Hi, we've got a new job from a consumer brand. They want a robot vacuum that also mops, plus a docking station that charges it, empties its dust, and washes and dries the mop. Their buyers live in flats with hard floors and a few rugs, and don't want to touch dust or a wet mop for weeks. Plan on 50,000 sets a year. The brand wants it white, with no screws showing on top.

The robot has to get under furniture with 115 mm of clearance and turn round in a 450 mm gap, anything soft and thin aside. It should weigh under 4 kg, and the set under 12 kg dry. It needs 2 hours of normal cleaning at 35 W and at least 4,500 Pa of sealed suction. It carries at least 250 ml of dust and 150 ml of water. It should cross 18 mm door sills, keep a wet mop off rugs with 10 mm pile, and find its way in the dark. The station gets a floor spot 450 mm wide and 550 mm deep in all, and may stand 550 mm high with everything shut. It should hold 2 litres of dust, and 3.5 litres each of clean and dirty water. It runs on 230 V and has to pass IEC 60335.

Ex-works cost should be about 170 euros a set, so watch the tooling. The maker is a normal appliance contractor: assembly lines, a toolroom, and presses for plastics. Its suppliers do machining, sheet metal, castings, stampings, wire goods, rubber, foam, extrusions, sintered and headed parts, circuit boards, and catalogue motors and pumps. Tell me what you'd build and where it's tight.

**Design reasoning**

I start with the gaps. A round body of 350 mm turns on the spot if its wheels stand on the centre line, so the axle goes at X 0 with a 240 mm track. Finding the way in the dark rules out a plain camera. A lidar brings its own light but needs a turret: the deck skin lies at 82 mm and the turret ends at 102, inside the 115.

For the mop I weigh a dragged cloth against two spinning pads. The cloth is cheaper, but the station would need a mechanism to scrub it. Spinning pads scrub themselves on a ridged tray, using motors the robot already carries. Two pads of 139 mm sit at X -105, Y ±70. Their far rims reach 126 + 69.5 = 196 mm from the centre, so the robot sweeps 391 mm when it turns.

The bin lies between the wheels, right behind the roller, so the dust path is short. The battery goes across the front and the water tank round the rear rim. With a full tank and lifted pads the caster would go light, so a steel bar of 16 x 80 x 25 mm, 0.25 kg, sits just behind its stem.

**One gear train, five times**

Wheels, side brush and mops all want slow, strong shafts. Gears tailored to each of the three jobs would mean three sets of moulds. Brushless motors would need drivers that the cost aim won't carry. I use brushed motors and one three-stage train, 12:44, 12:48 and 12:46, or 56:1.

The robot weighs 3.6 kg, or 35 N. On the station's ramp, which climbs at 11.7 degrees, each wheel needs 35 x sin 11.7 x 0.035 / 2 = 0.12 N m, and the drive is rated at 0.25. On an 18 mm sill the lever is 31 mm, so each wheel needs 17.5 x 0.031 = 0.54 N m against a peak of 0.9. At 82 rpm a 70 mm wheel does 0.3 m/s.

Each wheel hangs 12 mm beyond its nearer bush, and the bushes stand 14 mm apart. With 17.5 N on the wheel the nearer bush carries 17.5 x 26 / 14 = 33 N, or 2.2 MPa on 5 x 3 mm. At its 4.5 mm step the shaft sees about 21 MPa in bending, and 50 MPa in twist at stall. Soft steel lasts at about 150 in bending and yields at about 115 in twist, so the shaft holds even if the notch doubles both. The gear's teeth add some 10 N to the nearer bush at rated torque. At 82 rpm that makes 0.06 MPa m/s, and oiled sintered bronze bears about 1.8, so such bushes are enough, and cheaper than ball bearings. The wheel arm pivots round its own motor, 55 mm ahead of the axle, so the motor only turns in place. A 30-degree drop lets the wheel follow the floor 28 mm down.

A mop pad pressed with about 3.5 N rubs at a mean radius of 48 mm. At a friction of 0.6 that is 0.10 N m, against 0.13 rated. The side brush has 0.05 N m, or 0.5 N at its bristle tips. The roller turns at 1,200 rpm, too fast for this train, so it gets a 385 motor through 8.6:1. Its 0.06 N m gives 2.9 N at the blade tips.

**Its own doorstep sets the mop lift**

For the rugs, pads 11 or 12 mm up would do. But the station holds wash water behind a sill, and the robot backs over it on a ramp. The ramp's tracks reach 12.2 mm at their knee, plus 1.1 mm of ribs, while the tyres are still on the floor. So both mop drives ride on one carrier that slides 15 mm on two steel pins and puts the pads at 14 mm. That leaves 0.7 mm over the ribs. A small gear motor with a lead screw gives 25 N at 4 mm/s for a unit of roughly 3 N, so a lift takes under 4 s.

**Air at two pressures**

The robot's impeller is 50 mm across. At 32,000 rpm its rim runs at 84 m/s, and 1.2 x 84² gives 8,470 Pa without losses. If 60 to 70 percent survives, that is 5,100 to 5,900 Pa. The blower draws 43 W flat out, so normal cleaning runs it throttled. A pack of eight cells, 14.4 V and 5.2 Ah, holds 75 Wh, which is 2.1 hours at 35 W. At full suction I expect about 1.2 hours.

Emptying wants far more air. A 1,000 W mains motor pulls the dust out through a flap in the bin's floor, a port in the station's sill and a 29 mm pipe. A bare dust box in the station would save buying bags, but the owner would meet the dust again. I take a 2.5 litre bag with a shutter. Its well has 3.5 mm walls, because the motor can draw 20 kPa there. Whether they and its 2.5 mm floor stand that at every emptying has still to be worked out; if not, they need ribs.

**Water and mains in one tower**

Tanks of 116 mm on either side of a 350 mm robot would make the station 582 mm wide. So tanks, bag and most of the machinery go above the robot: a bay up to 160 mm, a band of machinery up to 198, then two tanks and the bag side by side. With the lid that makes 455 mm.

Mains then sits above a wash basin, so walls part the band into bays for mains, board and water, and the wet bay drains into the basin. Band and motor cover are moulded in flame-retardant ABS and box in what is on mains, except for the vacuum motor's intake end. A folded steel box would do it too, but it would need earthing and more assembly. The intake end faces the bag chamber, so chamber and foam filter are flame-retardant as well, which costs a little more. The model below doesn't yet have the deeper tyre blocks that I ask for further down; they hold up its release. The solenoid valve is shut without current, because the clean tank stands above the basin. Floats stop the pumps when a tank is full or empty.

The robot's own tank is filled by hand through a funnel under the lid. Refilling at the dock would add another pump and a wet coupling, and the cost aim decides against it.

**What gets made how**

At 50,000 a year nearly every shape is injection moulded, with walls of 2 to 2.5 mm and about 0.6 degrees of draft. ABS does for skins and structure, PC-ABS for gear cases and arms, acetal for gears, clear PC for the bin. Output shafts, 250,000 a year, are cold headed with their 8 mm hexagon; turning them from hexagon bar would waste most of it. Straight pipes are sawn from extruded stock, flat seals are die cut, and soft funnels are pressed in silicone. Motors, pumps, lidar, blower, battery, valves, filters and sensors are bought.

**Putting it together**

Gearboxes are built first. The chassis then takes the caster from below, and roller unit, wheel drives, mop unit, duct, blower, tank and board from above. Leads to the rear run between the bin's well and the wheel housings. The upper shell is built up on its own with lidar, buttons, bumper and lid. Its leads are long enough to be plugged in while it lies alongside, and six screws from below close it. Battery, roller guard, brush and pads go on from underneath, so the owner or a repairer reaches them without opening the shell. The station stacks upward from its base.

**Check against the brief**

- Height under furniture: met, 102 mm.
- Turning gap: met, 391 mm.
- Mass: met on estimate, 3.6 kg for the robot and 10 kg for the set.
- Running time: not shown. A new pack's nominal 75 Wh gives 2.1 hours at 35 W, and the 7 percent to spare must cover cut-off, cold and ageing. If a measured run falls short, the pack needs cells of the same size with more capacity, as its bay has no room for bigger ones.
- Suction: to be tested, 5,100 Pa expected at worst.
- Dust and water on board: met, about 300 and 170 ml.
- Rugs: to be tested. The pads lift to 14 mm, but by its roller's current alone the robot would miss a rug beside it: the roller reaches at most 80 mm to each side and the pads 140, or 196 in a turn. So an ultrasonic rug sensor sits at its front left, clear of the side brush, and the robot traces the rugs with lifted pads before it mops, at some cost in money and time. With the pads down it then keeps its centre 220 mm from a rug. That is 220 - 196 = 24 mm more than they reach, for errors of the map, and leaves up to 220 - 140 = 80 mm of floor beside a rug unmopped.
- Door sills: missed on plain grip, the rest to be tested. The torque is there and the bumper clears 21 mm, but the tyres may slip on the edge, and skids (3 or 3.5 mm up), roller guard (3.6), belly (10) and pads (14) have to slide over the sill. The guard's blunt front lies 69 mm ahead of the axle and the caster 133, so with the caster up on the sill the guard hangs 3.6 + 18 x 69 / 133 = 13 mm up and would butt against the edge. So two more skids stand ahead of it. They leave the belly 87 and 89 mm ahead of the axle, where it hangs at least 10 + 18 x 87 / 133 = 21.8 mm up, and slope down to 3.5 and 3 mm. Once they lie on the sill, the foot of the guard's blunt front, 4.8 mm up on the level, is at least 4.8 + 15 x 69 / 76 = 18.4 mm up. On a sill met askew the guard's right corner may still come first, so trials must cover that. The edge asks for a friction of 31 / 17 = 1.8 and rubber gives about 1, so the tyres need deeper tread blocks that hook over it; trials must set the depth, and they may run louder.
- Finding its way in the dark: met by the lidar.
- Station size: met, 404 wide, 477 deep with ramp and hinges, 455 high.
- Station capacity: met, a 2.5 litre bag and about 4 litres in each tank.
- Charging, emptying, washing and drying, and so weeks without touching dust or a wet mop: to be tested. The bag holds about eight binfuls.
- IEC 60335: to be tested.
- No screws on top: met, as those of the robot's top go in from below and the station's lie under its lid.
- White: met, apart from the robot's grey turret ring and buttons, its black lidar and sensor windows, the smoked water tank and black sill at its rear, and the grey wash tray, black dust port and black beacon in the station's bay. The station's band, bay, base and ramp are moulded in white too, though the ramp will show tyre marks.
- Cost: not costed. Suppliers' quotes, assembly and tooling have to be added up against the 170 euros before release. The shared gear train, brushed motors, plain bushes and hand-filled tank serve it.

The tight spots stay open. The 0.7 mm over the ramp leaves little for wear or dirt, as do the 0.8 mm that the left skid by the roller guard has there, and a robot 5 mm off centre may brush a pad on the ramp's side. A tolerance sum over pads, tyres and ramp must show that enough is left; otherwise the ramp needs lower ribs and wider tracks. The pads also fold the soft dust port over at each docking, so its life needs a test. And the owner still has to fill the robot's tank by hand, which the brand has yet to agree to.

design.py (build123d, millimetres) builds the pieces and their assembly, and ends with product, the parts list, where each made piece names the folder of its shop programs. Part 1 of 5:

FILE: design.py
"""Robot vacuum and mop with its docking station.

The robot is drawn in its own frame (X forward, Y left, Z up from the floor under its centre)
 The station is drawn in the product's frame."""
from functools import cache
from math import acos, asin, atan2, cos, degrees, dist, pi, radians, sin, tan

from build123d import *


SUB, KEEP = Mode.SUBTRACT, Mode.INTERSECT
DRAFT, WALL = 0.6, 2.0
SIDES = (1, -1)


def pair(x, y):
    """A place and its twin on the other side of the centre line."""
    return [(x, y), (x, -y)]


def polar(r, angle, about=(0, 0)):
    return about[0] + r * cos(radians(angle)), about[1] + r * sin(radians(angle))


# Thread-forming screws: pilot, clearance hole and boss
PILOT_22, CLEAR_22, BOSS_22 = 1.76, 2.6, 4.4
PILOT_29, CLEAR_29, BOSS_29 = 2.3, 3.4, 6.0

# Robot: skin
BODY_R, TOP, SKIN = 175, 82, 79.5  # SKIN is the underside of lid and front panel
DECK, DECK_UNDER, DECK_FRONT_R = 79.2, 77.2, 156
PANEL_R, SEAM_X, SEAM_KNEE, SEAM_END, SEAM_R, SEAM_GAP = 162.5, 70, 118, (25, 159), 28, 0.8
SHOULDER_X, BUMPER_END_X = -5, 2
NOTCH_X, NOTCH_R, NOTCH_BLEND, SCOOP_Z = -148, 89, 45, 75
TURRET, RING_R, CAP_R, RING_TOP, CAP_SKIRT, CAP_TOP = (70, 0), 42.5, 36, 87, 96, 102
CAP_POSTS, CAP_PEG = [polar(32.6, a, TURRET) for a in (0, 120, 240)], (30.2, 35.1, -2.3, 2.3)
PILL_X, PILL_LONG, PILL_WIDE = 139, 37, 18
PINHOLES = [(121, 15 * k) for k in (-1, 0, 1)]
VENT_ANGLE = -116
VENTS = [(-5, 51, 7, 1.4, 2.9), (-51, -15, 4, 2.2, 5.5)]  # from, to, slots, height, pitch
VENT_Z = 56
TANK_ANGLE = 42.5
BUMPER_LOW, BUMPER_LIP_R, BUMPER_TRAVEL, BUMPER_FLOAT = 21, 161, 4, 2.5  # it travels back, and floats to either side
WALL_EYE = (24, 55, 16, 11)  # X, Z, width, height
FRONT_EYE = (0, 50, 46, 11)  # Y, Z, width, height

# Robot: chassis
BELLY, FLOOR, REAR_BELLY, REAR_FLOOR, RIM_TOP, CHASSIS_R = 10, 12, 21, 23, 35, 167
NOSE_X, SKIDS, SKID_LOW = 155, pair(139, 27), 3  # nose and skids lift the caster onto a threshold
GUARD_SKIDS = {-52: [(71, BELLY), (76, SKID_LOW), (78, SKID_LOW), (89, BELLY)], 103.8: [(58, BELLY), (69, 3.5), (74, 3.5), (87, BELLY)]}  # Y, and corners in X and Z: they lift the roller guard onto it
TOWERS, TOWER_TOP = [(82, -65), (130, 64), *pair(-52, 152), *pair(-117, 110)], 66
BATTERY_BAY, BATTERY_ROOF = (73.5, 112.5, -36, 100), 53
BATTERY_SOCKET, DOOR_SCREWS = (86, 100, 87, 95), [(93, -42.5), (93, 106.5)]
WEIGHT, WEIGHT_HIGH = (116, 132, -24, 56), 25  # keeps the caster down when the tank is full and the pads are lifted
CLIFF_EYES, REAR_CLIFF_EYES = [*pair(146, 45), *pair(92, 125)], pair(-48.5, 133)  # at the nose, and ahead of and behind each tyre
RUG_EYE, RUG_EYE_D = (125, 79), 14
BOARD_Z, BOARD_T, COMPUTER = 59.5, 1.6, (54, 0)
BOARD_OUTLINE = [(70, -56), (117, -56), (117, -24), (148, -24), (148, 46), (121, 56), (121, 80), (70, 80), (70, 22), (37, 22), (37, -22), (70, -22)]
BOARD_SCREWS = [(78, -30), (78, 26), (78, 72), (109, 72), *pair(139, 16)]
MAIN_PLUGS = {"battery": (94, 75), "rear power": (74, 59.7), "mops": (74.5, 41), "roller": (82, 62), "left wheel": (116.5, 69), "right wheel": (78, -51.5), "rear signals": (91, -51.5),
              "lidar": (103, -51.5), "side brush": (112.5, -47), "cliff sensors": (124.5, 42), "bumper": (139.5, 41.5), "buttons": (126, 32), "rug sensor": (118.5, 77)}
SPEAKER_R, SPEAKER_ANGLE = 163.5, -117
CONTACTS, CONTACT_Z, CONTACT_T, SILL_X, SILL_TOP = pair(-164, 22), 30, 0.4, -171.5, 33.5
DOCK_EYES = pair(-168, 8)

# Gear train of wheels, side brush and mops, in the gearbox's frame: output axis on the origin, motor along +x and under z = 0
PINION_TEETH, SHIFT = 12, 0.3
STAGES = [(0.5, 44), (0.6, 48), (0.8, 46)]  # module and teeth of the wheel, from the motor on
CENTRES = [m * (PINION_TEETH + z) / 2 for m, z in STAGES]
SECOND_X, FIRST_X, MOTOR_X = CENTRES[2], CENTRES[2] + CENTRES[1], sum(CENTRES)
STEPS = [z / PINION_TEETH for m, z in STAGES]
PLATE, CASE_RIM, CASE_TOP, END_PLAY = 2.5, 13.5, 16, 0.2
GATE_ANGLES, GATE_SUNK = (0, 120, 240), 0.5
CASE_R, CASE_END_R = 21.7, 14.7
CASE_EARS = [(-24.5, 0), *pair(38, 17.5)]
MOTOR_FACE, ROLLER_MOTOR_FACE = (2, 6.2, 8.5), (2.3, 10, 8)  # shaft, boss and the screws' reach: of the 370 and 500 motors, and of the RS-385
GEAR_PIN, GEAR_BORE, PIN_FLOOR = 2, 2.2, 0.9
SHAFT_D, SHAFT_LONG, SHAFT_HEX, SHAFT_HEAD, SHAFT_OUT = 5, 32, 8, 5, 15.5
KNURL_D, TIP_D = 4.5, 4  # the shaft steps down twice, so that its knurl goes through no bearing
SEAT_D, SEAT_DEEP = 9, 3
GRIP, BUSH_PLAY = 0.07, 0.06  # a moulded seat is under size by its grip

# Wheels
WHEEL_R, WHEEL_WIDE, HUB_R, ARM_Y, ARM_DROP = 35, 20, 31, 131, 30
SLEEVE_D, SLEEVE_LONG, TRUNNION_D, TRUNNION_ROOT, TRUNNION_END = 28.4, 27, 8, 18, 21.2
LUG, LUG_PEG, SPRING_Y, SPRING_POST = (6, 26), 12, 138, (-31, 62)  # the lug from the pivot; the post's X and the spring's Z there
WHEEL_SPRING = (6.5, 0.8)  # outside and wire
WELL, WELL_TOP = (-41, 79.5, 102.5, 152), 75
WELL_EARS = [(-25, 97.5), (-20, 156.5), (84, 112)]
DROP_SWITCH = (38.1, 124.3, 61)  # behind the lug, which presses it at full drop
LEVER_PIVOT, LEVER_LONG, LEVER_FREE, LEVER_DOWN = (-5.4, 5.1), 14, 20, 5.3  # a D2F-L has surely switched when its lever is 5.3 from its holes

# Caster
CASTER, CASTER_TRAIL, CASTER_R, CASTER_ROOF, CASTER_BOSS = (139, 0), 6, 11, 30, 42
CASTER_GROOVE = CASTER_BOSS + 0.3

# Roller
ROLLER, ROLLER_R, ROLLER_ENDS, HOOD_ENDS, HOOD_LOW = (43, 20), 20, (-79.5, 74), (-82, 77), 6
FRAME_PIVOT, FRAME_FLOAT, PIVOT_SEATS = (-8, 17), 5.7, (82.2, -87.2)
HOOD_SCREWS = [(61.5, 39.5), (16.8, 11)]
MOUTH = (-24, 24, 43, 56)  # Y and Z of the way from the hood into the bin
GUARD_HOOKS, GUARD_LEDGE, GUARD_LOW = (-52, 48), 17, 3.6
SCRAPER_X, SCRAPER_T, SCRAPER = 23.5, 1, (-78.5, 73, 0.2, 5.2)  # Y and Z of the rubber lip behind the mouth
IDLER_TEETH, ROLLER_TEETH, ROLLER_HEADING, FIRST_REACH = 36, 28, 117, 28.8
IDLER_REACH = STAGES[1][0] * (IDLER_TEETH + ROLLER_TEETH) / 2
IDLER_APART = STAGES[1][0] * (IDLER_TEETH + PINION_TEETH) / 2
ROLLER_MOTOR = polar(FIRST_REACH + CENTRES[0], ROLLER_HEADING, ROLLER)
ROLLER_FIRST = polar(FIRST_REACH, ROLLER_HEADING, ROLLER)
ROLLER_IDLER = polar(IDLER_REACH, ROLLER_HEADING - degrees(acos((FIRST_REACH ** 2 + IDLER_REACH ** 2 - IDLER_APART ** 2) / (2 * FIRST_REACH * IDLER_REACH))), ROLLER)
ROLLER_EARS = [(52.5, 52), (19.2, 35.8), (55.5, 11.5)]

# Side brush and mops
BRUSH, BRUSH_R, BRUSH_POSE = (107, -90), 106, -96
BRUSH_HEADING, BRUSH_EARS = 57, [(-12, -25), (56, -21), (-24, 13)]
MOPS, PAD_D = pair(-105, 70), 139
PAD_LOW, PAD_T = -1, 3  # lowered, the pads take the rear's weight off the wheels' stops, about 7 N
MOP_HEADING, MOP_LIFT, SPINDLE_Z = 53, 15, 41.5  # lifted, the pads pass over the station's ramp and sill
SEAL_D, SEAL_LOW, SEAL_SLEEVE, SEAL_SLEEVE_PLAY = 12, 11, 15.4, 1.2  # the seals ride in sleeves of the carrier, which slide through the belly
PLUG_WINDOW, PLUG_WINDOW_WIDE = [(-63, 107.5), (-52, 101)], 11  # in the deck, for plug and lead of a lifted motor
GUIDES, LIFT_SCREW, LIFT_FACE, GUIDE_TOP = pair(-122, 28), (-125.5, 0), 48, 62.5
NOZZLES, PUMP, PUMP_EAR, PUMP_SEAT = pair(-63, 73), (-67, 55), (-62, 42), 32

# Bin, fan and tank
BIN, BIN_LOW, BIN_RIM, BIN_WELL_TOP = (-52, 2, -90, 90), 24, 75, 71
BIN_BOX = (*BIN[:2], -87.8, 87.8)  # shorter than its lid, whose loops hang over its ends
CATCH_X, CATCH_WIDE, CATCH_PROUD, CATCH_LOW, LOOP_LEG, LOOP_PLAY = sum(BIN[:2]) / 2, 8, 1.1, 64, 2.5, 0.2
FILTER, OUTLET = (-45, -31, -50, 50), (-25, 25, 41, 49)
FLAP_HOLE, FLAP_PEGS, FLAP_T, CHUTE_MOUTH = (-27, -6, 16, 35), [(-23, 10), (-10, 10)], 1.5, (-27, -12.5, 35.5, 66.5)
INLET_FLAP, INLET_FLAP_T = (-27, 27, 41, 63), 0.6  # Y and Z
FOAM, SQUEEZE = 3, 0.9  # of the seals round lids and filter
FAN, DUCT_LOW, DUCT_TOP, DUCT_FACE = (-88, 0), 39, 51, -53.8
FAN_EARS, FAN_SEAT = [polar(35, a, FAN) for a in (105, 42, -42)], DUCT_TOP + 6
DUCT_SCREWS = [*pair(-76, 39), *pair(-105, 39)]
TANK_FRONT, TANK_LOW, TANK_RIM, TANK_EARS = -134, 34, 68, pair(-129, 88)
FILLER, FILLER_D, FILLER_FLOOR, TANK_VALVE = (-145, -65), 15, 73.5, (-142, 66)

# What the upper shell carries
HINGE, HINGE_Y, HINGE_WIDE, HINGE_PIN, LID_OPEN = (80, 76), 88.5, 15, 4, 98
LID_PADS, LID_MAGNETS = [*pair(-110, 100), *pair(-10, 140), *pair(62, 135)], pair(-121, 87)
BUMPER_PEGS, BUMPER_SPRINGS, BUMPER_SWITCHES = pair(97, 112), pair(130, 48), pair(126, 78.5)
BUMPER_SPRING, SPRING_Z, SPRING_FITTED, SWITCH_Z = (5, 0.4), 76.4, 18, 71.5
PANEL_SCREWS, CUP_FLOOR = [*pair(75, 71), *pair(93, 92), *pair(104, 64), *pair(140, 33)], 73.5
LIDAR_EARS, LIDAR_SEAT, LIDAR_MOTOR = [polar(38, a, TURRET) for a in (45, 135, 225, 315)], 71, (54, -44)
KEYS, KEY_BOARD, KEY_BOARD_Z, KEY_BOARD_SCREWS = pair(PILL_X, 9.3), (110, 148, -26, 26), 69.4, pair(128, 21.5)
KEY_PLUG = (113.2, 0)

# Station
WIDE, DEEP, HIGH, CORNER, THICK = 400, 272, 455, 28, 2.5
BASE_TOP, BAND_LOW, BAND_TOP, HOUSING_TOP = 34, 160, 198, 440
BASE_FRONT, PORTAL_Y, PORTAL_HALF, PORTAL_TOP, FLARE = 68, 76, 185, 136, 14
DOCK_Y, BAY_R, BAY_STEP, RECESS = 58, 182, 59, (183, 250, 135)  # RECESS: half width, back, radius
LOUVRES, BAY_PORT = (122, 190, 5, 2, 4.2), (198, 222, 45, 57)
RAMP_FRONT, RAMP_CORNER, TRACK_IN, TRACK_OUT, RIB_PITCH = -186, 45, 100, 142, 7
RAMP_WING = [(RAMP_FRONT, 3), (-150, 6.5), (-100, 10.5), (-42, 13.3), (20, 24), (BASE_FRONT, BASE_TOP)]
RAMP_TRACK = [(RAMP_FRONT, 2.4), (-150, 5.4), (-100, 8.9), (-30, 12.2), (44, 27.5), (56, 24.5), (BASE_FRONT, 24.5)]  # to its knee it stays under the lifted pads of a robot on the floor
RAMP_MIDDLE = [(RAMP_FRONT, 3), (-150, 5.5), (-100, 8.3), (-30, 10), (20, 13), (45, 17), RAMP_TRACK[-1]]  # it runs up to the sill without a step
RAMP_PEGS = [(x, 56) for x in (-170, 170)]
BASIN, BASIN_FLOOR = (-153, 153, 95, 248), 20
SILL = [RAMP_TRACK[-1], (108, 36.5)]  # the slope that the lifted pads pass over
AXLE_Y, DOCK_PITCH = 61, 6.2  # of the docked robot, whose wheels lie behind the tracks' humps
DUST_PORT, RISER, RISER_D, RISER_BORE, RISER_ENDS = (37, 65, 77, 89), (158, 228), 32, 29, (BASE_TOP, 380)
BAY_FEET = [(x * s, y) for s in SIDES for x, y in ((176, 190), (84, 256))]
BAY_POSTS = [(x * s, y) for s in SIDES for x, y in ((160, 124), (60, 212))]
WASH_NOZZLES, BASIN_PROBE, LEAK_DRAIN = [(-46, 243), (46, 243)], (60, 243), (-72, 238)
DRYER, DRYER_EARS = (-163, 231), [(-182, 212), (-145, 249)]
CHARGE_PINS, CHARGE_Z, BEACON_Z = (-22, 22), 70, 86
PARTITION = (29, 101)  # mains lies right of this x; left of it, water lies behind this y and the board in front
HOSE_HOLES, LEAD_HOLE, SENSOR_HOLE, KERB_X = [(-46, 248), (-4, 248)], (-25, 88), (-67, 13), 61
HOUSING_SCREWS = [(-172, 82), (-170, 250), (72, 130), (78, 255), (180, 165)]
CHAMBER, CHAMBER_FLOOR, CHAMBER_DECK, CHAMBER_WALL = (68, 190, 14, 256), 260, 438, 3.5  # the wall bears 20 kPa
DECK_SKIRT, DECK_RIB, DECK_TIES = 40, 2.2, (90, 160)  # depth and thickness of the skirt, and the x of the ribs that tie it to the well
CHAMBER_SCREWS, BAG_SENSOR = [(88, 148), (150, 160), (88, 232)], (120, 228)
BAG, BAG_ENDS, BAG_MOUTH_Z, RAIL_TOP = (76, 182, 24, 198), (278, 418), 398, 430
CARD = (-23.7, 23.7, -25.6, -23)  # the bag's collar, from the riser's axis
VACUUM, VACUUM_ENDS, COVER_R = (128, 78), (168, 254.5), 53.2
TANKS, TANK_SIZE, TANK_ENDS = [(-130, 122), (-4, 122)], (116, 196), (216, 440)
TANK_GRIP, TANK_WELL, TANK_HATCH = (0, -14), (-38, 38, -48, 8), (-46, 46, 16, 88)
FLOAT_Y, FLOAT_RISE, FLOAT_STEM, STANDPIPE, STANDPIPE_ENDS = -80, 12, 30, (8, 6), (TANK_ENDS[0] + 1, 408)
REEDS, REED_D, REED_LONG, REED_SEAT = [(x, 16) for x, y in TANKS], 7, 40, 222
LID_PIN, LID_PIN_LONG, LUGS, LUG_WIDE = 4, 50, 11, 4  # housing and lid take turns along each pin
LID_AXIS, LID_KNUCKLES, STATION_LID_OPEN = (279, 440), (-120, 120), 98.5
SUPPLY, RELAY, INLET, WASH_PUMPS, SOLENOID = (105, 170), (100, 222), (52, 181), [(x, 186) for x, y in TANKS], (-90, 246)
DOCK_BOARD, DOCK_BOARD_Z, DOCK_BOARD_SCREWS = (-160, -40, 22, 88), 170, [(x, y) for x in (-155, -45) for y in (27, 83)]
DOCK_PLUGS = {"supply": (-45.5, 42), "relay": (-45, 56), "pumps": (-138, 83), "dryer": (-116, 83), "charging pins": (-98, 83), "beacon": (-80, 83), "basin probe": (-62, 83),
              "sensors": (-74, 27)}

STAND, TURN, LEAN = (335, -79), 16, 6


# Outlines

def rect(x0, x1, y0, y1, r=0):
    with BuildSketch() as s:
        with Locations(((x0 + x1) / 2, (y0 + y1) / 2)):
            Rectangle(abs(x1 - x0), abs(y1 - y0))
        if r:
            fillet(s.vertices(), r)
    return s.sketch


def grown(box, by):
    return box[0] - by, box[1] + by, box[2] - by, box[3] + by


def around(at, long, wide):
    return at[0] - long / 2, at[0] + long / 2, at[1] - wide / 2, at[1] + wide / 2


def disc(d, *places):
    with BuildSketch() as s:
        with Locations(*places or [(0, 0)]):
            Circle(d / 2)
    return s.sketch


def poly(*corners):
    """A polygon; a third number at a corner rounds it."""
    points = [c[:2] for c in corners]
    turn = sum(a[0] * b[1] - a[1] * b[0] for a, b in zip(points, points[1:] + points[:1]))
    with BuildSketch() as s:
        Polygon(*points[::1 if turn > 0 else -1], align=None)
        for x, y, r in (c for c in corners if len(c) > 2):
            fillet(s.vertices().sort_by_distance((x, y, 0))[0], r)
    return s.sketch


def hexagon(flats):
    with BuildSketch() as s:
        RegularPolygon(flats / 2, 6, major_radius=False)
    return s.sketch


def hull(*circles):
    """The band round circles (centre, radius) that are listed anticlockwise."""
    normals = [degrees(atan2(b[1] - a[1], b[0] - a[0]) - acos((r - q) / dist(a, b))) for (a, r), (b, q) in zip(circles, circles[1:] + circles[:1])]
    with BuildSketch() as s:
        with BuildLine():
            for k, (centre, r) in enumerate(circles):
                start, end, (ahead, q) = normals[k - 1], normals[k], circles[(k + 1) % len(circles)]
                ThreePointArc(*(polar(r, start + (end - start) % 360 * t, centre) for t in (0, 0.5, 1)))
                Line(polar(r, end, centre), polar(q, end, ahead))
        make_face()
    return s.sketch


def slot(a, b, wide):
    return hull((a, wide / 2), (b, wide / 2))


def sector(start, end, r=260):
    return poly((0, 0), *(polar(r, start + (end - start) * k / 4) for k in range(5)))


@cache
def teeth(module, count, shift, phase=0):
    """An involute spur gear of 20 degrees, with a tooth on +x turned on by phase pitches, and 0.16 module of backlash in a pair."""
    pitch_r, pressure = module * count / 2, radians(20)
    base_r, root_r, tip_r = pitch_r * cos(pressure), pitch_r + module * (shift - 1.25), pitch_r + module * (shift + 1)

    def half(r):
        roll = acos(min(base_r / r, 1))
        return degrees((pi / 2 + 2 * shift * tan(pressure) - 0.08) / count + tan(pressure) - pressure - tan(roll) + roll)

    radii = (root_r, (max(base_r, root_r) + tip_r) / 2, tip_r)
    edges = []
    for k in range(count):
        middle = (k + phase) * 360 / count
        up, down = [polar(r, middle - half(r)) for r in radii], [polar(r, middle + half(r)) for r in radii[::-1]]
        edges += [Edge.make_three_point_arc(*up), Edge.make_line(up[2], down[0]), Edge.make_three_point_arc(*down),
                  Edge.make_line(down[2], polar(root_r, middle + 360 / count - half(root_r)))]
    return Sketch([Face(Wire(edges))])


# Features: each adds to, or cuts from, the part that is being built

ALONG_X = Plane.YZ  # outlines in Y and Z; depth is X
ALONG_Y = Plane.XZ  # outlines in X and Z; depth is -Y


def drafted(outline, z0, z1, draft=DRAFT):
    way, solids = 1 if z1 > z0 else -1, []
    for face in outline.faces():
        solid = Solid.extrude(Pos(0, 0, z0) * face, (0, 0, z1 - z0))
        if draft:
            walls = [f for f in solid.faces() if abs(f.normal_at().Z) < 0.5]
            solid = solid.draft(walls, Plane((0, 0, z0), z_dir=(0, 0, way)), draft)
        solids.append(solid)
    return solids


def prism(outline, z0, z1, mode=Mode.ADD, draft=DRAFT, on=Plane.XY):
    """Extrudes an outline from z0 to z1; it narrows on the way by the draft."""
    add([on * solid for solid in drafted(outline, z0, z1, draft)], mode=mode)


def plain(outline, z0, z1, mode=Mode.ADD, on=Plane.XY):
    """Extrudes an outline without draft."""
    prism(outline, z0, z1, mode, 0, on)


def across(outline, y0, y1, mode=Mode.ADD):
    """Extrudes an outline in X and Z from y0 to y1."""
    plain(outline, -y0, -y1, mode, ALONG_Y)


def bore(d, places, z0, z1):
    plain(disc(d, *places), z0, z1, SUB)


def turned(*profile, at=(0, 0), mode=Mode.ADD):
    """Revolves corners (radius, z, rounding) about an upright axis."""
    add(Pos(*at) * Solid.revolve((Plane.XZ * poly(*profile)).face(), 360, Axis.Z), mode=mode)


def pilot(places, mouth, end, d=PILOT_22):
    prism(disc(d, *places), mouth, end, SUB, 0.55)


def screw_boss(places, root, top, depth, d=BOSS_22, hole=PILOT_22):
    prism(disc(d + abs(top - root) / 80, *places), root, top)
    pilot(places, top, top + (depth if root > top else -depth), hole)


def tower(places, under, top, hole):
    """A hollow post, cored from under the floor that it stands on, with a hole in its top."""
    prism(disc(11, *places), under + 1, top)
    prism(disc(7.4, *places), under, top - PLATE, SUB)
    bore(hole, places, top - PLATE, top)


def sink(outer, inner, under, floor, top):
    """A tray that hangs from a deck: its floor is as thick as a wall."""
    prism(outer, under + 0.5, floor - WALL)
    prism(inner, top, floor, SUB)


def facing(place):
    """A place on the rim, with x pointing outward."""
    return Location(place, degrees(atan2(place[1], place[0])))


# Gearboxes of wheels, side brush and mops

def case_outline(inset=0):
    return hull(((0, 0), CASE_R - inset), ((MOTOR_X, 0), CASE_END_R - inset))


def eared_outline():
    return case_outline() + disc(5.2, *CASE_EARS) + rect(CASE_EARS[0][0], -CASE_R + 1, -2, 2)


def bearing_seat(at, inner_face, way):
    """A seat for a bush or bearing of 9 x 3, opening from a plate's inner face, with a shoulder behind it."""
    prism(disc(SEAT_D + 4, at), inner_face + way * 1.5, inner_face + way * (SEAT_DEEP + 1))
    bore(SEAT_D - GRIP, [at], inner_face, inner_face + way * SEAT_DEEP)
    bore(7.4, [at], inner_face, inner_face + way * (SEAT_DEEP + 1))


def motor_holes(at, heading, face=MOTOR_FACE):
    boss, reach = face[1:]
    bore(boss + 0.2, [at], 0, PLATE)
    bore(2.9, [polar(reach, heading + 90 * s, at) for s in SIDES], 0, PLATE)


def gear_case_features():
    prism(eared_outline(), 0, CASE_RIM)
    prism(case_outline(WALL - 0.1), CASE_RIM, PLATE, SUB)
    bearing_seat((0, 0), PLATE, -1)
    motor_holes((MOTOR_X, 0), 0)
    bore(GEAR_PIN - 0.015, [(SECOND_X, 0), (FIRST_X, 0)], PIN_FLOOR, PLATE)
    pilot(CASE_EARS, CASE_RIM, 0)


def gear_cover_holes():
    bearing_seat((0, 0), CASE_RIM, 1)
    bore(GEAR_PIN + 0.1, [(SECOND_X, 0), (FIRST_X, 0)], CASE_RIM, CASE_TOP - PIN_FLOOR + 0.1)
    bore(CLEAR_22, CASE_EARS, CASE_RIM, CASE_TOP)


def make_gear_case():
    with BuildPart() as p:
        gear_case_features()
    return p.part


@cache
def make_right_arm():
    """The gear case that carries a wheel: it swings on a sleeve round the motor, and a spring pulls on its lug."""
    lug = (MOTOR_X + LUG[0], LUG[1])
    with BuildPart() as p:
        prism(hull(((MOTOR_X, 6), 8), (lug, 4)), 0, PLATE)
        gear_case_features()
        turned((12.4, 0), (14.5, 0), (SLEEVE_D / 2, -SLEEVE_LONG), (12.7, -SLEEVE_LONG), at=(MOTOR_X, 0))
        prism(disc(4, lug), PLATE, LUG_PEG)
    return p.part


def make_left_arm():
    return mirror(make_right_arm(), Plane.XZ)


def make_arm_cover():
    with BuildPart() as p:
        prism(eared_outline(), CASE_RIM, CASE_TOP)
        gear_cover_holes()
        r = TRUNNION_D / 2
        turned((0, CASE_TOP), (r + 1.2, CASE_TOP), (r + 1.1, TRUNNION_ROOT), (r, TRUNNION_ROOT), (r - 0.04, TRUNNION_END - 0.4), (r - 0.4, TRUNNION_END), (0, TRUNNION_END), at=(MOTOR_X, 0))
        prism(disc(4.4, (MOTOR_X, 0)), TRUNNION_END, CASE_RIM + 1.8, SUB)
    return p.part


def make_brush_cover():
    with BuildPart() as p:
        outline = eared_outline()
        for x, y in BRUSH_EARS:
            outline += slot((x, y), (min(max(x, 0), MOTOR_X), 0), 7)
        prism(outline, CASE_RIM, CASE_TOP)
        gear_cover_holes()
        bore(CLEAR_22, BRUSH_EARS, CASE_RIM, CASE_TOP)
    return p.part


def gate_notches(d, bore_d):
    """They keep the stubs of a gear's gates under the thrust face of its hub."""
    high = CASE_RIM - END_PLAY
    for outline in (disc(bore_d + 0.8), *(slot((0, 0), polar(d / 2 - 0.5, a), 1.4) for a in GATE_ANGLES)):
        prism(outline, high, high - GATE_SUNK, SUB, 10)


def gear_hub(d=5, bore_d=GEAR_BORE):
    prism(disc(d), 8, PLATE + END_PLAY)
    prism(disc(d), 8, CASE_RIM - END_PLAY)
    bore(bore_d, [(0, 0)], 0, CASE_TOP)
    gate_notches(d, bore_d)


def pinion_for(face):
    r = face[0] / 2
    with BuildPart() as p:
        plain(teeth(STAGES[0][0], PINION_TEETH, SHIFT), 3.5, 8)
        bore(2 * r - 0.06, [(0, 0)], 3.5, 8)
        turned((0, 3.5), (r + 0.3, 3.5), (0, r + 3.8), mode=SUB)
    return p.part


def make_motor_pinion():
    return pinion_for(MOTOR_FACE)


def make_roller_pinion():
    return pinion_for(ROLLER_MOTOR_FACE)


def make_first_gear():
    with BuildPart() as p:
        plain(teeth(*STAGES[0], -SHIFT, 0.5), 4.8, 7.5)
        plain(teeth(STAGES[1][0], PINION_TEETH, SHIFT), 7.5, 13)
        gear_hub()
    return p.part


def make_second_gear():
    with BuildPart() as p:
        plain(teeth(*STAGES[1], -SHIFT, 0.5), 9, 12.5)
        prism(disc(23) - disc(9), 12.5, 11.2, SUB, 3)
        plain(teeth(STAGES[2][0], PINION_TEETH, SHIFT), 3, 9)
        gear_hub()
    return p.part


def make_output_gear():
    with BuildPart() as p:
        plain(teeth(*STAGES[2], -SHIFT, 0.5), 3.3, 8.3)
        prism(disc(29.5), 3.3, 4.6, SUB, 3)
        prism(disc(29.5), 8.3, 7, SUB, 3)
        low, high = PLATE + END_PLAY, CASE_RIM - END_PLAY
        turned((0, low), (3.4, low), (4.5, 3.6), (4.6, 6), (4.5, 12.4), (3.4, high), (0, high))
        bore(KNURL_D - 0.08, [(0, 0)], 0, CASE_TOP)
        gate_notches(9, KNURL_D)
    return p.part


def shaft_profile():
    """From under the head to the tip: a journal, the gear's seat, and a smaller journal."""
    seat, tip = SHAFT_OUT + PLATE + END_PLAY, SHAFT_OUT + CASE_RIM - END_PLAY
    return [(SHAFT_D / 2, 0), (SHAFT_D / 2, seat - 0.2), (KNURL_D / 2, seat), (KNURL_D / 2, tip - 0.4), (TIP_D / 2, tip), (TIP_D / 2, SHAFT_LONG - 0.4), (TIP_D / 2 - 0.3, SHAFT_LONG), (0, SHAFT_LONG)]


def make_output_shaft():
    """Headed with a hexagon that drives wheel, brush or mop disc; a straight knurl grips the output gear."""
    with BuildPart() as p:
        turned((0, 0), *shaft_profile())
        plain(hexagon(SHAFT_HEX), 0, -SHAFT_HEAD)
    return p.part


def bush_for(journal):
    """Each lead-in ends on a land, so that the punches have no feather edge."""
    r, land, lead = SEAT_D / 2, 0.15, 0.3
    end = [((journal + BUSH_PLAY) / 2, 0), (r - land - lead, 0), (r - land, lead), (r, lead)]
    with BuildPart() as p:
        turned(*end, *((x, SEAT_DEEP - z) for x, z in end[::-1]))
    return p.part


def make_bush():
    return bush_for(SHAFT_D)


def make_tip_bush():
    return bush_for(TIP_D)


# Wheels

def tyre_keys(r, half, mode):
    """A row of blocks round the rim's middle, which locks the tyre against turning and against sliding off."""
    middle, row = -1 - WHEEL_WIDE / 2, Sketch() + [Rot(0, 0, 36 * k) * rect(HUB_R - 1.5, r + 1, -half, half) for k in range(10)]
    for s in SIDES:
        prism(row & disc(2 * r), middle, middle + s * half, mode)


def make_wheel_hub():
    """In the gearbox's frame. The dish reaches over the arm's bearing boss and keeps hair off the shaft."""
    near, far, middle = -1, -1 - WHEEL_WIDE, -1 - WHEEL_WIDE / 2
    with BuildPart() as p:
        turned((0, -2), (4.4, -2), (4.5, middle + 1), (HUB_R - 1.9, middle + 1), (HUB_R - 1.75, near), (HUB_R - 0.12, near), (HUB_R, middle),
               (HUB_R - 0.12, far), (HUB_R - 1.75, far), (HUB_R - 1.9, middle - 1), (6.6, middle - 1), (6.4, far), (0, far))
        tyre_keys(HUB_R + 0.9, 3, Mode.ADD)
        prism(disc(18.8) - disc(14.8), middle, -0.6, draft=1)
        with PolarLocations(0, 6):
            prism(rect(8.5, HUB_R - 1, -0.7, 0.7), middle, -3)
            prism(rect(6, HUB_R - 1, -0.7, 0.7), middle, far + 2)
        prism(hexagon(SHAFT_HEX + 0.2), far, -SHAFT_OUT, SUB)
        bore(SHAFT_D - 0.06, [(0, 0)], -5, 0)
        prism(disc(SHAFT_D - 0.06), -5, -SHAFT_OUT, SUB, -0.55)
    return p.part


def make_tyre():
    near, far, middle, blocks = -1, -1 - WHEEL_WIDE, -1 - WHEEL_WIDE / 2, 20
    with BuildPart() as p:
        turned((HUB_R - 1, near), (WHEEL_R, near, 1), (WHEEL_R, far, 1), (HUB_R - 1, far))  # stretched 3% onto its hub
        tyre_keys(HUB_R + 0.4, 3.1, SUB)
        for edge, start in ((near, 0), (far, 180 / blocks)):
            with PolarLocations(0, blocks, start):
                plain(rect(WHEEL_R - 1.8, WHEEL_R + 1, -2, 2), edge, middle, SUB)
    return p.part


def well_outline(inset=0):
    return rect(*grown(WELL, -inset), 4 - inset) & disc(2 * (CHASSIS_R - 0.4 - inset))


def arm_bearings(root, far):
    """The halves of the arm's two bearings, in chassis and wheel housing alike."""
    axis = (MOTOR_X, WHEEL_R)
    prism(rect(MOTOR_X - 17, MOTOR_X + 17, WELL[2] + 1, WELL[2] + 4.3), root, far)
    prism(rect(MOTOR_X - 7, MOTOR_X + 7, ARM_Y + TRUNNION_ROOT + 0.2, WELL[3] - 0.7), root, far)
    across(disc(SLEEVE_D + 0.3, axis), ARM_Y - SLEEVE_LONG - 0.3, ARM_Y - 20, SUB)
    across(disc(25.4, axis), WELL[2] - 1, ARM_Y - 20, SUB)
    across(disc(TRUNNION_D + 0.25, axis), ARM_Y + CASE_TOP - 1, WELL[3] + 0.5, SUB)


def switch_holes(place):
    """The peg's and the screw's place, for a microswitch that lies flat with its length along Y."""
    return [(place[0], place[1] + (3.25 if place[1] > 0 else -3.25) * s) for s in SIDES]


def switch_seat(place, root, seat):
    peg, screw = switch_holes(place)
    prism(disc(4.2, peg, screw), root, seat)
    prism(disc(1.85, peg), seat, seat - 3)
    pilot([screw], seat, seat + 4.8, 1.6)


@cache
def make_left_wheel_housing():
    roof = WELL_TOP - WALL
    with BuildPart() as p:
        prism(well_outline(), RIM_TOP, WELL_TOP)
        for x, y in WELL_EARS:
            prism(slot((x, y), (min(x, WELL[1] - 4), min(max(y, WELL[2] + 4), WELL[3] - 4)), 7.5), RIM_TOP, RIM_TOP + 2.5)
        prism(well_outline(WALL), RIM_TOP, roof, SUB)
        arm_bearings(roof + 0.5, RIM_TOP)
        prism(rect(MOTOR_X - 13, MOTOR_X + 11, ARM_Y + LUG_PEG + 0.3, ARM_Y + LUG_PEG + 1.9), roof + 0.5, WHEEL_R + CASE_R + 1)  # keeps the spring's hook on the lug
        prism(rect(-0.9, 0.9, ARM_Y + 11.5, WELL[3] - 1.2), roof + 0.5, WHEEL_R + CASE_R)  # the arm's upper stop
        switch_seat(DROP_SWITCH, roof + 0.5, DROP_SWITCH[2] + 2.9)
        bore(CLEAR_29, WELL_EARS, RIM_TOP, RIM_TOP + 2.5)
        prism(rect(WELL[1] - 3, WELL[1] + 1, 119, 124), RIM_TOP, RIM_TOP + 4.5, SUB, 5)  # for the switch's lead
    return p.part


def make_right_wheel_housing():
    return mirror(make_left_wheel_housing(), Plane.XZ)


def coil(outer, wire, fitted):
    with BuildPart() as p:
        plain(disc(outer) - disc(outer - 2 * wire), 0, fitted)
    return p.part


def wheel_spring_ends():
    """X and Z of the spring's hooks, with the arm dropped."""
    lug = polar(dist(LUG, (0, 0)), degrees(atan2(LUG[1], LUG[0])) + ARM_DROP, (MOTOR_X, WHEEL_R))
    slope = degrees(atan2(lug[1] - SPRING_POST[1], lug[0] - SPRING_POST[0]))
    return polar(2, slope, SPRING_POST), polar(-2, slope, lug)


def make_wheel_spring():
    return coil(*WHEEL_SPRING, dist(*wheel_spring_ends()))


def make_bumper_spring():
    return coil(*BUMPER_SPRING, SPRING_FITTED)


# Caster, about its stem

def make_caster_fork():
    with BuildPart() as p:
        turned((0, 24), (17.3, 24), (17.5, 17), (19.3, 17), (19.1, 26.2, 2), (4.4, 26.2), (4.3, CASTER_ROOF), (0, CASTER_ROOF))
        for s in SIDES:
            prism(rect(-CASTER_TRAIL - 5, -CASTER_TRAIL + 7, 7.1 * s, 10.1 * s, 1), 24.5, 6.5)
        across(disc(3, (-CASTER_TRAIL, CASTER_R)), -11, 11, SUB)
        bore(3.95, [(0, 0)], 20, CASTER_ROOF)
    return p.part


def make_caster_wheel():
    with BuildPart() as p:
        half = [(3.2, 6.8), (3.3, 1), (8.2, 1), (8.3, 6), (9.8, 6), (10.7, 3)]
        turned((1.6, 6.8), *half, (CASTER_R, 0), *((r, -z) for r, z in half[::-1]), (1.6, -6.8))
    return p.part


def make_caster_stem():
    groove = CASTER_GROOVE
    with BuildPart() as p:
        turned((0, 22.6), (3.5, 22.6), (3.5, 24), (2, 24), (2, groove), (1.6, groove), (1.6, groove + 0.7), (2, groove + 0.7), (2, groove + 1.9), (1.7, groove + 2.2), (0, groove + 2.2))
    return p.part


# Roller unit. Its two ends are drawn with X and Z of the robot as x and y, and z outward.

def arch(r, low):
    """The hood's section: round over the roller, and flaring a little toward the floor."""
    return hull((ROLLER, r), ((ROLLER[0], ROLLER[1] - 40), r + 0.7)) & rect(0, 90, low, 60)


def mouth_outline(grow=0):
    return rect(*grown(MOUTH, grow), 3 + grow)


def make_roller_hood():
    (front_x, front_z), (rear_x, rear_z) = HOOD_SCREWS
    with BuildPart() as p:
        prism(rect(13, 52, MOUTH[0] - 4.6, MOUTH[1] + 4.6), HOOD_LOW, 60)
        across(poly((21, 60), (53, 41), (53, 62), (21, 62)), -30, 30, SUB)
        across(arch(ROLLER_R + 3.4, HOOD_LOW), *HOOD_ENDS)
        for end, way in zip(HOOD_ENDS, SIDES):
            prism(rect(front_x - 2.2, front_x + 2.2, end - way, end + 7 * way), 28, front_z + 2.4)
            prism(rect(rear_x - 2.4, rear_x + 4, end - way, end + 7 * way), HOOD_LOW, rear_z + 2.4)
        for y in GUARD_HOOKS:
            prism(rect(ROLLER[0] - 24.7, ROLLER[0] + 24.7, y - 5, y + 5), HOOD_LOW, GUARD_LEDGE)
        across(rect(0, 90, 0, 70), *HOOD_ENDS, KEEP)
        across(arch(ROLLER_R + 1.4, 0), *HOOD_ENDS, SUB)
        with BuildPart(mode=SUB):
            prism(rect(15, 48, MOUTH[0] - 2.6, MOUTH[1] + 2.6), HOOD_LOW, 58)
            across(poly((20.4, 58), (53, 38.6), (53, 62), (20.4, 62)), -30, 30, SUB)
        plain(mouth_outline(), 12, 17, SUB, ALONG_X)
        for end, way in zip(HOOD_ENDS, SIDES):
            across(disc(PILOT_22, *HOOD_SCREWS), end, end + 6.1 * way, SUB)
    return p.part


def frame_end_outline():
    """An end wall of the hood with its arm: the pad rests on the chassis floor, and the tail meets it when the frame has risen."""
    x, z = FRAME_PIVOT
    tail = FLOOR + 14 * tan(radians(FRAME_FLOAT))
    arm = poly((x - 14, tail), (x + 11, tail), (x + 13, FLOOR), (x + 16.5, FLOOR), (x + 18, tail), (x + 20, tail), (x + 20, HOOD_LOW), (ROLLER[0], HOOD_LOW),
               (ROLLER[0], 30), (x + 24, 30), (x + 14, z + 4.3), (x - 14, z + 4.3, 2))
    return arch(ROLLER_R + 3.4, HOOD_LOW) + arm + slot(HOOD_SCREWS[0], ROLLER, 6)


def pivot_pin():
    turned((0, PLATE), (2.05, PLATE), (2, PLATE + 5.4), (1.7, PLATE + 5.7), (0, PLATE + 5.7), at=FRAME_PIVOT)


def make_roller_end():
    with BuildPart() as p:
        prism(frame_end_outline() - slot(ROLLER, (ROLLER[0], -10), 11.3), 0, PLATE)
        pivot_pin()
        bore(CLEAR_22, HOOD_SCREWS, 0, PLATE)
    return p.part


def roller_case_outline(inset=0):
    return hull((ROLLER, 12.4 - inset), (ROLLER_IDLER, 14.2 - inset), (ROLLER_MOTOR, 14.4 - inset))


def roller_eared_outline():
    outline = roller_case_outline()
    for ear, inside in zip(ROLLER_EARS, (ROLLER_IDLER, ROLLER_IDLER, ROLLER)):
        outline += slot(ear, inside, 5)
    return outline


def make_roller_case():
    with BuildPart() as p:
        prism(frame_end_outline(), 0, PLATE)
        prism(roller_eared_outline(), 0, CASE_RIM)
        prism(roller_case_outline(WALL - 0.1), CASE_RIM, PLATE, SUB)
        pivot_pin()
        prism(disc(19, ROLLER), 0, -2.5)
        bore(15 - GRIP, [ROLLER], -1.5, 1.4)  # seat of a 6700 bearing
        prism(disc(15, ROLLER), 1.4, PLATE, SUB, -10)
        bore(13, [ROLLER], -2.5, 0)
        motor_holes(ROLLER_MOTOR, ROLLER_HEADING, ROLLER_MOTOR_FACE)
        bore(GEAR_PIN - 0.015, [ROLLER_FIRST, ROLLER_IDLER], PIN_FLOOR, PLATE)
        pilot(ROLLER_EARS, CASE_RIM, 1.5)
        bore(CLEAR_22, HOOD_SCREWS, 0, PLATE)
    return mirror(p.part, Plane.XZ)


def make_roller_cover():
    with BuildPart() as p:
        prism(roller_eared_outline(), CASE_RIM, CASE_TOP)
        bearing_seat(ROLLER, CASE_RIM, 1)
        bore(GEAR_PIN + 0.1, [ROLLER_FIRST, ROLLER_IDLER], CASE_RIM, CASE_TOP - PIN_FLOOR + 0.1)
        bore(CLEAR_22, ROLLER_EARS, CASE_RIM, CASE_TOP)
    return mirror(p.part, Plane.XZ)


def make_idler_gear():
    with BuildPart() as p:
        plain(teeth(STAGES[1][0], IDLER_TEETH, -SHIFT, 0.5), 9, 12.5)
        prism(disc(16.5) - disc(7), 12.5, 11.2, SUB, 3)
        gear_hub(4.8)
    return p.part


def make_roller_gear():
    """Its hub runs in the ball bearing and takes the roller's square end; its stub runs in the cover's bush."""
    with BuildPart() as p:
        plain(teeth(STAGES[1][0], ROLLER_TEETH, SHIFT), 9, 12.5)
        turned((0, -2.3), (4.7, -2.3), (5.01, -1.5), (5.01, PLATE), (5.6, PLATE), (5.7, 9), (3.4, 12.5), (3.3, CASE_RIM - END_PLAY),
               (2.44, CASE_RIM - END_PLAY), (2.42, CASE_TOP + 0.3), (0, CASE_TOP + 0.3))
        prism(rect(-2.85, 2.85, -2.85, 2.85), -2.3, 9.6, SUB)
        bore(2.2, [(0, 0)], 9, CASE_TOP + 1)
    return p.part


# The roller lies along z, with its driven end at the top.
ROLLER_LONG, TUBE_D, TUBE_BORE = ROLLER_ENDS[1] - ROLLER_ENDS[0], 20, 17


def make_roller_tube():
    with BuildPart() as p:
        plain(disc(TUBE_D) - disc(TUBE_BORE), 2, ROLLER_LONG - 2)
    return p.part

def make_roller_blades():
    """A sleeve with five blades in a V, which wipe the floor and sweep toward the middle."""
    blades, twist, half, tip = 5, 24, ROLLER_LONG / 2 - 2, ROLLER_R + 0.6
    section = disc(TUBE_D + 2.6)
    for k in range(blades):
        section += Rot(0, 0, 360 * k / blades) * poly((10, -0.9), (tip, -0.5), (tip, 0.5), (10, 0.9))
    with BuildPart() as p:
        side = Pos(0, 0, ROLLER_LONG / 2) * Solid.extrude_linear_with_rotation(section.face(), (0, 0, 0), (0, 0, half), twist)
        add([side, side.mirror(Plane.XY.offset(ROLLER_LONG / 2))])
        bore(TUBE_D - 0.5, [(0, 0)], 0, ROLLER_LONG)
    return p.part


def roller_plug():
    turned((0, 0), (13, 0), (13, -2), (TUBE_BORE / 2 - 0.03, -2), (TUBE_BORE / 2 - 0.1, -9.4), (TUBE_BORE / 2 - 0.4, -10), (6.9, -10), (6.8, -2), (0, -2))


def make_drive_plug():
    with BuildPart() as p:
        roller_plug()
        prism(rect(-2.78, 2.78, -2.78, 2.78, 0.5), 0, 5.6, draft=2.5)  # tapers, so that the roller swings out
        prism(disc(2.4), -2, 4, SUB)
    return p.part


def make_idle_plug():
    with BuildPart() as p:
        roller_plug()
        prism(disc(7.4), -2, -10)
        prism(disc(3.94), -5.6, 0, SUB, -0.55)
        bore(3.94, [(0, 0)], -5.6, -8.5)
    return p.part


def make_roller_cap():
    with BuildPart() as p:
        turned((2.1, 0), (5.5, 0), (5.45, 7.2), (5, 7.6), (0, 7.6), (0, 6.1), (2.1, 6.1))
    return p.part


BARB = GUARD_LEDGE + 0.05
BARB_RAMP = [(24, BARB + 0.75), (24.75, BARB)]  # lets go at a pull of about 10 N a hook


def guard_hook(side, y, corners):
    """A section, in reach from the roller's axis and height, drawn across one of the guard's hooks."""
    with BuildPart() as p:
        across(poly(*((ROLLER[0] + side * u, z) for u, z in corners)), y - 5, y + 5)
        prism(rect(0, 90, y - 4, y + 4), HOOD_LOW, 22, KEEP)
    return p.part


def make_roller_guard():
    """Four hooks hold it on the hood; its saddle and post shut the roller's cap in."""
    x, low, top = ROLLER[0], GUARD_LOW, HOOD_LOW
    with BuildPart() as p:
        prism(rect(12, x + 26.4, HOOD_ENDS[0] - 8.6, HOOD_ENDS[1] + 2, 2), low, top)
        across(poly((x + 23, low), (x + 27, low), (x + 27, low + 1.4)), -95, 85, SUB)
        prism(rect(x - 16, x + 16, ROLLER_ENDS[0] + 1, ROLLER_ENDS[1] - 1, 3), top, low, SUB)
        plain(rect(SCRAPER_X - 0.05, SCRAPER_X + SCRAPER_T + 0.05, SCRAPER[0] - 0.2, SCRAPER[1] + 0.2), low, SCRAPER[3], SUB)
        prism(rect(x - 5.3, x + 5.3, HOOD_ENDS[0] - 2.3, HOOD_ENDS[0] - 0.2), top, ROLLER[1] - 3)
        across(disc(11.3, ROLLER), HOOD_ENDS[0] - 3, HOOD_ENDS[0], SUB)
        prism(rect(x - 4, x + 4, HOOD_ENDS[0] - 8.5, HOOD_ENDS[0] - 6.3), top, ROLLER[1] + 2)
        for y in GUARD_HOOKS:
            for s in SIDES:
                add(guard_hook(s, y, [(24.9, top), (26.3, top), (26, BARB + 3.6), (25.1, BARB + 3.6), (24, BARB + 1.2), *BARB_RAMP]))
                prism(rect(x + s * 23.2, x + s * 24.9, y - 4.6, y + 4.6), top, low, SUB, -DRAFT)
    return p.part


def make_scraper_lip():
    """Stops what the blades flick rearward; with Y and Z of the robot as x and y."""
    with BuildPart() as p:
        plain(rect(*SCRAPER, 0.5), 0, SCRAPER_T)
    return p.part


BOOT_BEAD, BOOT_FLANGE, BOOT_COLLAR = 1.4, 2.2, 1.4  # how far bead and flange lap over the wall that holds a boot, and how thick they are


def boot(box, r, neck, throat, lip, flare, *collars):
    """A soft funnel, 1.1 thick: its neck is buttoned into an opening of these sizes, whose wall lies between its two collars."""
    def section(grow):
        return rect(*grown(box, grow), r + grow)

    with BuildPart() as p:
        plain(section(0.2), neck, throat)
        loft([Pos(0, 0, throat) * section(0.2), Pos(0, 0, lip) * section(flare)])
        add(collars)
        plain(section(-0.9), neck, throat, SUB)
        loft([Pos(0, 0, throat) * section(-0.9), Pos(0, 0, lip) * section(flare - 1.1)], mode=SUB)
    return p.part


def make_roller_boot():
    """With Y and Z of the robot as x and y; its lip lies on the bin."""
    outside, inside = 13.3, 15.6  # of the hood's wall
    flange, bead = block(mouth_outline(BOOT_FLANGE), outside - BOOT_COLLAR, outside), block(mouth_outline(BOOT_BEAD), inside, inside + BOOT_COLLAR)
    return boot(MOUTH, 3, inside + BOOT_COLLAR, 13, BIN[1] - 0.8, 3, flange, bead)


PIVOT_SCREW_X = 6.3


def make_pivot_cap():
    with BuildPart() as p:
        prism(rect(-9, 9, -2.3, 2.3, 1), 0, 2.5)
        prism(rect(-3.8, 3.8, -2.2, 2.2, 1), 2.5, 4)
        across(disc(4.3), -3, 3, SUB)
        bore(CLEAR_22, [(PIVOT_SCREW_X * s, 0) for s in SIDES], 0, 4)
    return p.part


# Side brush and mops

SOCKET_TOP = SPINDLE_Z - CASE_TOP - SHAFT_OUT  # where the shafts' hexagons end
TUFT_D, TUFT_Z, TUFT_ROOT, ARM_R = 3, 5.6, 24, 34


BRUSH_LIP = (SHAFT_HEX / 2 - 0.6, SHAFT_HEX / 2 + 1, -1.4, 1.4)


def lip_windows():
    """The room under the brush hub's lips."""
    return [Rot(0, 0, 30 + 120 * k) * drafted(rect(*BRUSH_LIP), SOCKET_TOP, 2.6, -3)[0] for k in range(3)]


def brush_hub_blank():
    """Three soft arms round a hexagon socket, whose lips snap over the shaft's head"""
    top = SOCKET_TOP + 1.6
    with BuildPart() as p:
        outline = disc(20)
        for k in range(3):
            outline += Rot(0, 0, 120 * k) * rect(0, ARM_R, -3, 3)
        prism(outline, 2.6, 8.6)
        prism(disc(15), 8.6, top)
        plain(hexagon(SHAFT_HEX - 0.1), top, SOCKET_TOP - SHAFT_HEAD, SUB)
        with PolarLocations(0, 3, 30):
            across(poly((BRUSH_LIP[0], SOCKET_TOP), (BRUSH_LIP[1], SOCKET_TOP), (BRUSH_LIP[1], top), (SHAFT_HEX / 2 - 0.05, top)), *BRUSH_LIP[2:])
        add(lip_windows(), mode=SUB)
    return p.part


def make_brush_hub():
    with BuildPart() as p:
        add(brush_hub_blank())
        for k in range(3):
            plain(disc(TUFT_D, (0, TUFT_Z)), TUFT_ROOT, ARM_R + 1, SUB, ALONG_X.rotated((0, 0, 120 * k)))
    return p.part


def make_bristle_tuft():
    """Nylon bristles, bound at the root and fanning out toward the floor."""
    with BuildPart() as p:
        plain(disc(TUFT_D + 0.3, (0, TUFT_Z)), TUFT_ROOT, ARM_R + 2, on=ALONG_X)
        sections = [(ARM_R + 2, 1.3, TUFT_Z), (ARM_R + 12, 1.9, 1.4), (BRUSH_R, 5, 0.1)]
        loft([ALONG_X.offset(r) * rect(-half, half, z - 0.7, z + 0.7) for r, half, z in sections], ruled=True)
        for y in (-2.6, 0, 2.6):
            plain(poly((BRUSH_R - 32, y * 0.6), (BRUSH_R + 1, y - 0.45), (BRUSH_R + 1, y + 0.45)), -2, 8, SUB)
    return p.part


def spindle(at, heading):
    """The frame of a gearbox that stands over a brush or mop, with its motor on top."""
    return Plane((*at, SPINDLE_Z), x_dir=(*polar(1, heading), 0), z_dir=(0, 0, -1)).location


MOP_BOXES = [spindle(at, MOP_HEADING * s) for at, s in zip(MOPS, SIDES)]
BRUSH_BOX = spindle(BRUSH, BRUSH_HEADING)
CARRIER_LOW, NUT_TOP = SPINDLE_Z - CASE_TOP, 29
CARRIER_RIBS = [(-130.4, 30.5), (-111.1, 33.5)]  # X and top; the rear one rises under the lift motor


def make_mop_carrier():
    """Closes both mop gearboxes from below, and slides on two pins"""
    with BuildPart() as p:
        prism(rect(-131.5, -110, -62, 62, 3), CARRIER_LOW + PLATE, CARRIER_LOW)
        prism(disc(SEAL_SLEEVE, *MOPS), CARRIER_LOW, SEAL_LOW)
        with Locations(*MOP_BOXES):
            prism(eared_outline(), CASE_RIM, CASE_TOP)
            gear_cover_holes()
        prism(disc(SEAL_D - 1, *MOPS), SEAL_LOW, CARRIER_LOW + PLATE - SEAT_DEEP - 1, SUB)
        bore(SEAL_D, MOPS, SEAL_LOW, SEAL_LOW + WALL)
        for x, top in CARRIER_RIBS:
            prism(rect(x - 0.8, x + 0.8, -45, 45), CARRIER_LOW + 1, top)
        prism(disc(8.4, *GUIDES), CARRIER_LOW + 1, GUIDE_TOP - MOP_LIFT)
        prism(disc(9.4, LIFT_SCREW), CARRIER_LOW + 1, NUT_TOP)
        prism(disc(8, LIFT_SCREW), CARRIER_LOW, NUT_TOP - 5)
        prism(disc(4.58, *GUIDES), CARRIER_LOW, GUIDE_TOP - MOP_LIFT, SUB, 0.53)
        bore(4, [LIFT_SCREW], NUT_TOP, NUT_TOP - 4)
        bore(3.5, [LIFT_SCREW], NUT_TOP, NUT_TOP - 5)
    return p.part


def make_mop_disc():
    """Water drips through its slots onto the pad, which hook tape holds and the hub centres"""
    with BuildPart() as p:
        turned((0, 1.2), (14.8, 1.2), (15, PAD_T), (54, PAD_T), (54, PAD_T + 2, 1), (13, PAD_T + 2), (12.9, 3.2), (6.8, 3.2), (6.7, SOCKET_TOP), (0, SOCKET_TOP))
        with PolarLocations(0, 8):
            prism(rect(35, 48, -9, 9, 4), PAD_T + 2, PAD_T, SUB)
        prism(hexagon(SHAFT_HEX + 0.3), SOCKET_TOP, SOCKET_TOP - SHAFT_HEAD, SUB)
        bore(6.1, [(0, 0)], SOCKET_TOP, SOCKET_TOP - SHAFT_HEAD - 2)
    return p.part


def make_mop_pad():
    with BuildPart() as p:
        plain(disc(PAD_D) - disc(29), PAD_LOW, PAD_T)
    return p.part


def make_pad_binding():
    with BuildPart() as p:
        plain(disc(PAD_D) - disc(PAD_D - 16), PAD_T, PAD_T + 2)
    return p.part


# The robot's body

def rim_front(x):
    """All that lies ahead of the slanted cuts at which bumper and rear wall end."""
    return poly((200, -200), (200, 200), (x - 24, 200), (x + 8, 150), (x + 8, -150), (x - 24, -200))


def panel_zone(back):
    """All that lies ahead of the lid's seam, when that is moved back so far."""
    heading = degrees(atan2(SEAM_END[1] - SEAM_KNEE, SEAM_END[0] - SEAM_X))
    knee = (SEAM_X - back, SEAM_KNEE - 0.43 * back)
    end = polar(100, heading, knee)
    return poly((200, -end[1]), (200, end[1]), end, (*knee, SEAM_R - back), (knee[0], -knee[1], SEAM_R - back), (end[0], -end[1]))


def pill(grow=0):
    return slot(*pair(PILL_X, (PILL_LONG - PILL_WIDE) / 2), PILL_WIDE + 2 * grow)


def dish_outline(inset=0):
    x, y = (-33 + inset, -41.4 + inset), (98 + inset, 102.3 + inset)
    return poly((180, -180), (180, 180), (x[1], 180), (x[1], y[1]), (x[0], y[0]), (x[0], -y[0]), (x[1], -y[1]), (x[1], -180))


def under_nose(back=0):
    """The room under the nose's slope, as an outline in X and Z."""
    return poly((NOSE_X - back, BELLY), (180, BELLY), (180, REAR_BELLY), (CHASSIS_R - 0.2 - back, REAR_BELLY))


def spring_post(grow=0):
    return rect(WELL[0] + 2.9 - grow, SPRING_POST[0] + 2.5 + grow, SPRING_Y - 2.5 - grow, SPRING_Y + 2.5 + grow)


def left_well():
    """The low walls round a wheel, the lower halves of the arm's bearings, and the post for its spring, which the housing's roof shuts in"""
    shoulder = SPRING_POST[1] - WHEEL_SPRING[0] / 2 - 0.1
    with BuildPart() as p:
        prism(well_outline() - well_outline(WALL), FLOOR - 0.5, RIM_TOP)
        arm_bearings(FLOOR - 0.5, RIM_TOP)
        prism(spring_post(), FLOOR - 0.5, shoulder, draft=0.55)
        prism(rect(WELL[0] + 1, WELL[0] + 5, SPRING_Y - 1.2, SPRING_Y + 1.2), FLOOR - 0.5, RIM_TOP - 0.5)
        prism(disc(3.9, (SPRING_POST[0], SPRING_Y)), shoulder, WELL_TOP - WALL - 0.4)
    return p.part


def bin_well():
    """Walls that shut the bin off from leads and boards, with slots for the duct, the boot and the roller frame's arms"""
    top = BIN_WELL_TOP
    with BuildPart() as p:
        prism(rect(*grown(BIN, 2.6), 3.6), FLOOR - 0.5, top)
        prism(rect(*grown(BIN, 0.6), 1.6), top, FLOOR - 0.5, SUB)
        plain(rect(-60, -32, -100, 100), BELLY, REAR_FLOOR - 0.5, SUB)
        for half, low in ((44.4, DUCT_TOP - 2.6), (29.6, DUCT_LOW - 2)):
            prism(rect(-60, -45, -half, half), top, low, SUB)
        prism(rect(-5, 10, MOUTH[0] - 4.6, MOUTH[1] + 4.6), top, MOUTH[2] - 4.5, SUB)
        for end, way in zip(HOOD_ENDS, SIDES):
            prism(rect(-5, 10, end + 1.2 * way, end - (PLATE + 1.2) * way), top, FLOOR - 0.5, SUB)
    return p.part


def weight_cradle():
    (x0, x1, y0, y1), seat = WEIGHT, CASTER_ROOF + WALL
    with BuildPart() as p:
        prism(rect(BATTERY_BAY[1] + 1, x1 + 3.6, y1 - 13, y1 - 10.8), FLOOR - 0.5, seat + 12)
        prism(rect(x1 + 0.2, x1 + 3.6, -11, -9.2), seat - 0.5, seat + 12)
        for y, way in zip((y1, y0), SIDES):
            prism(rect(BATTERY_BAY[1] + 1, x0 + 7, y + 0.2 * way, y + 2.4 * way), FLOOR - 0.5, seat + 12)
        prism(rect(*grown(WEIGHT, 0.35)) & rect(0, 180, 0, y1 - 5), seat + 13, seat, SUB)
    return p.part


def make_counterweight():
    with BuildPart() as p:
        plain(rect(*WEIGHT), 0, WEIGHT_HIGH)
    return p.part


CLIFF_SEATS = [facing(at) for at in CLIFF_EYES] + [Pos(*at, REAR_BELLY - BELLY) for at in REAR_CLIFF_EYES]
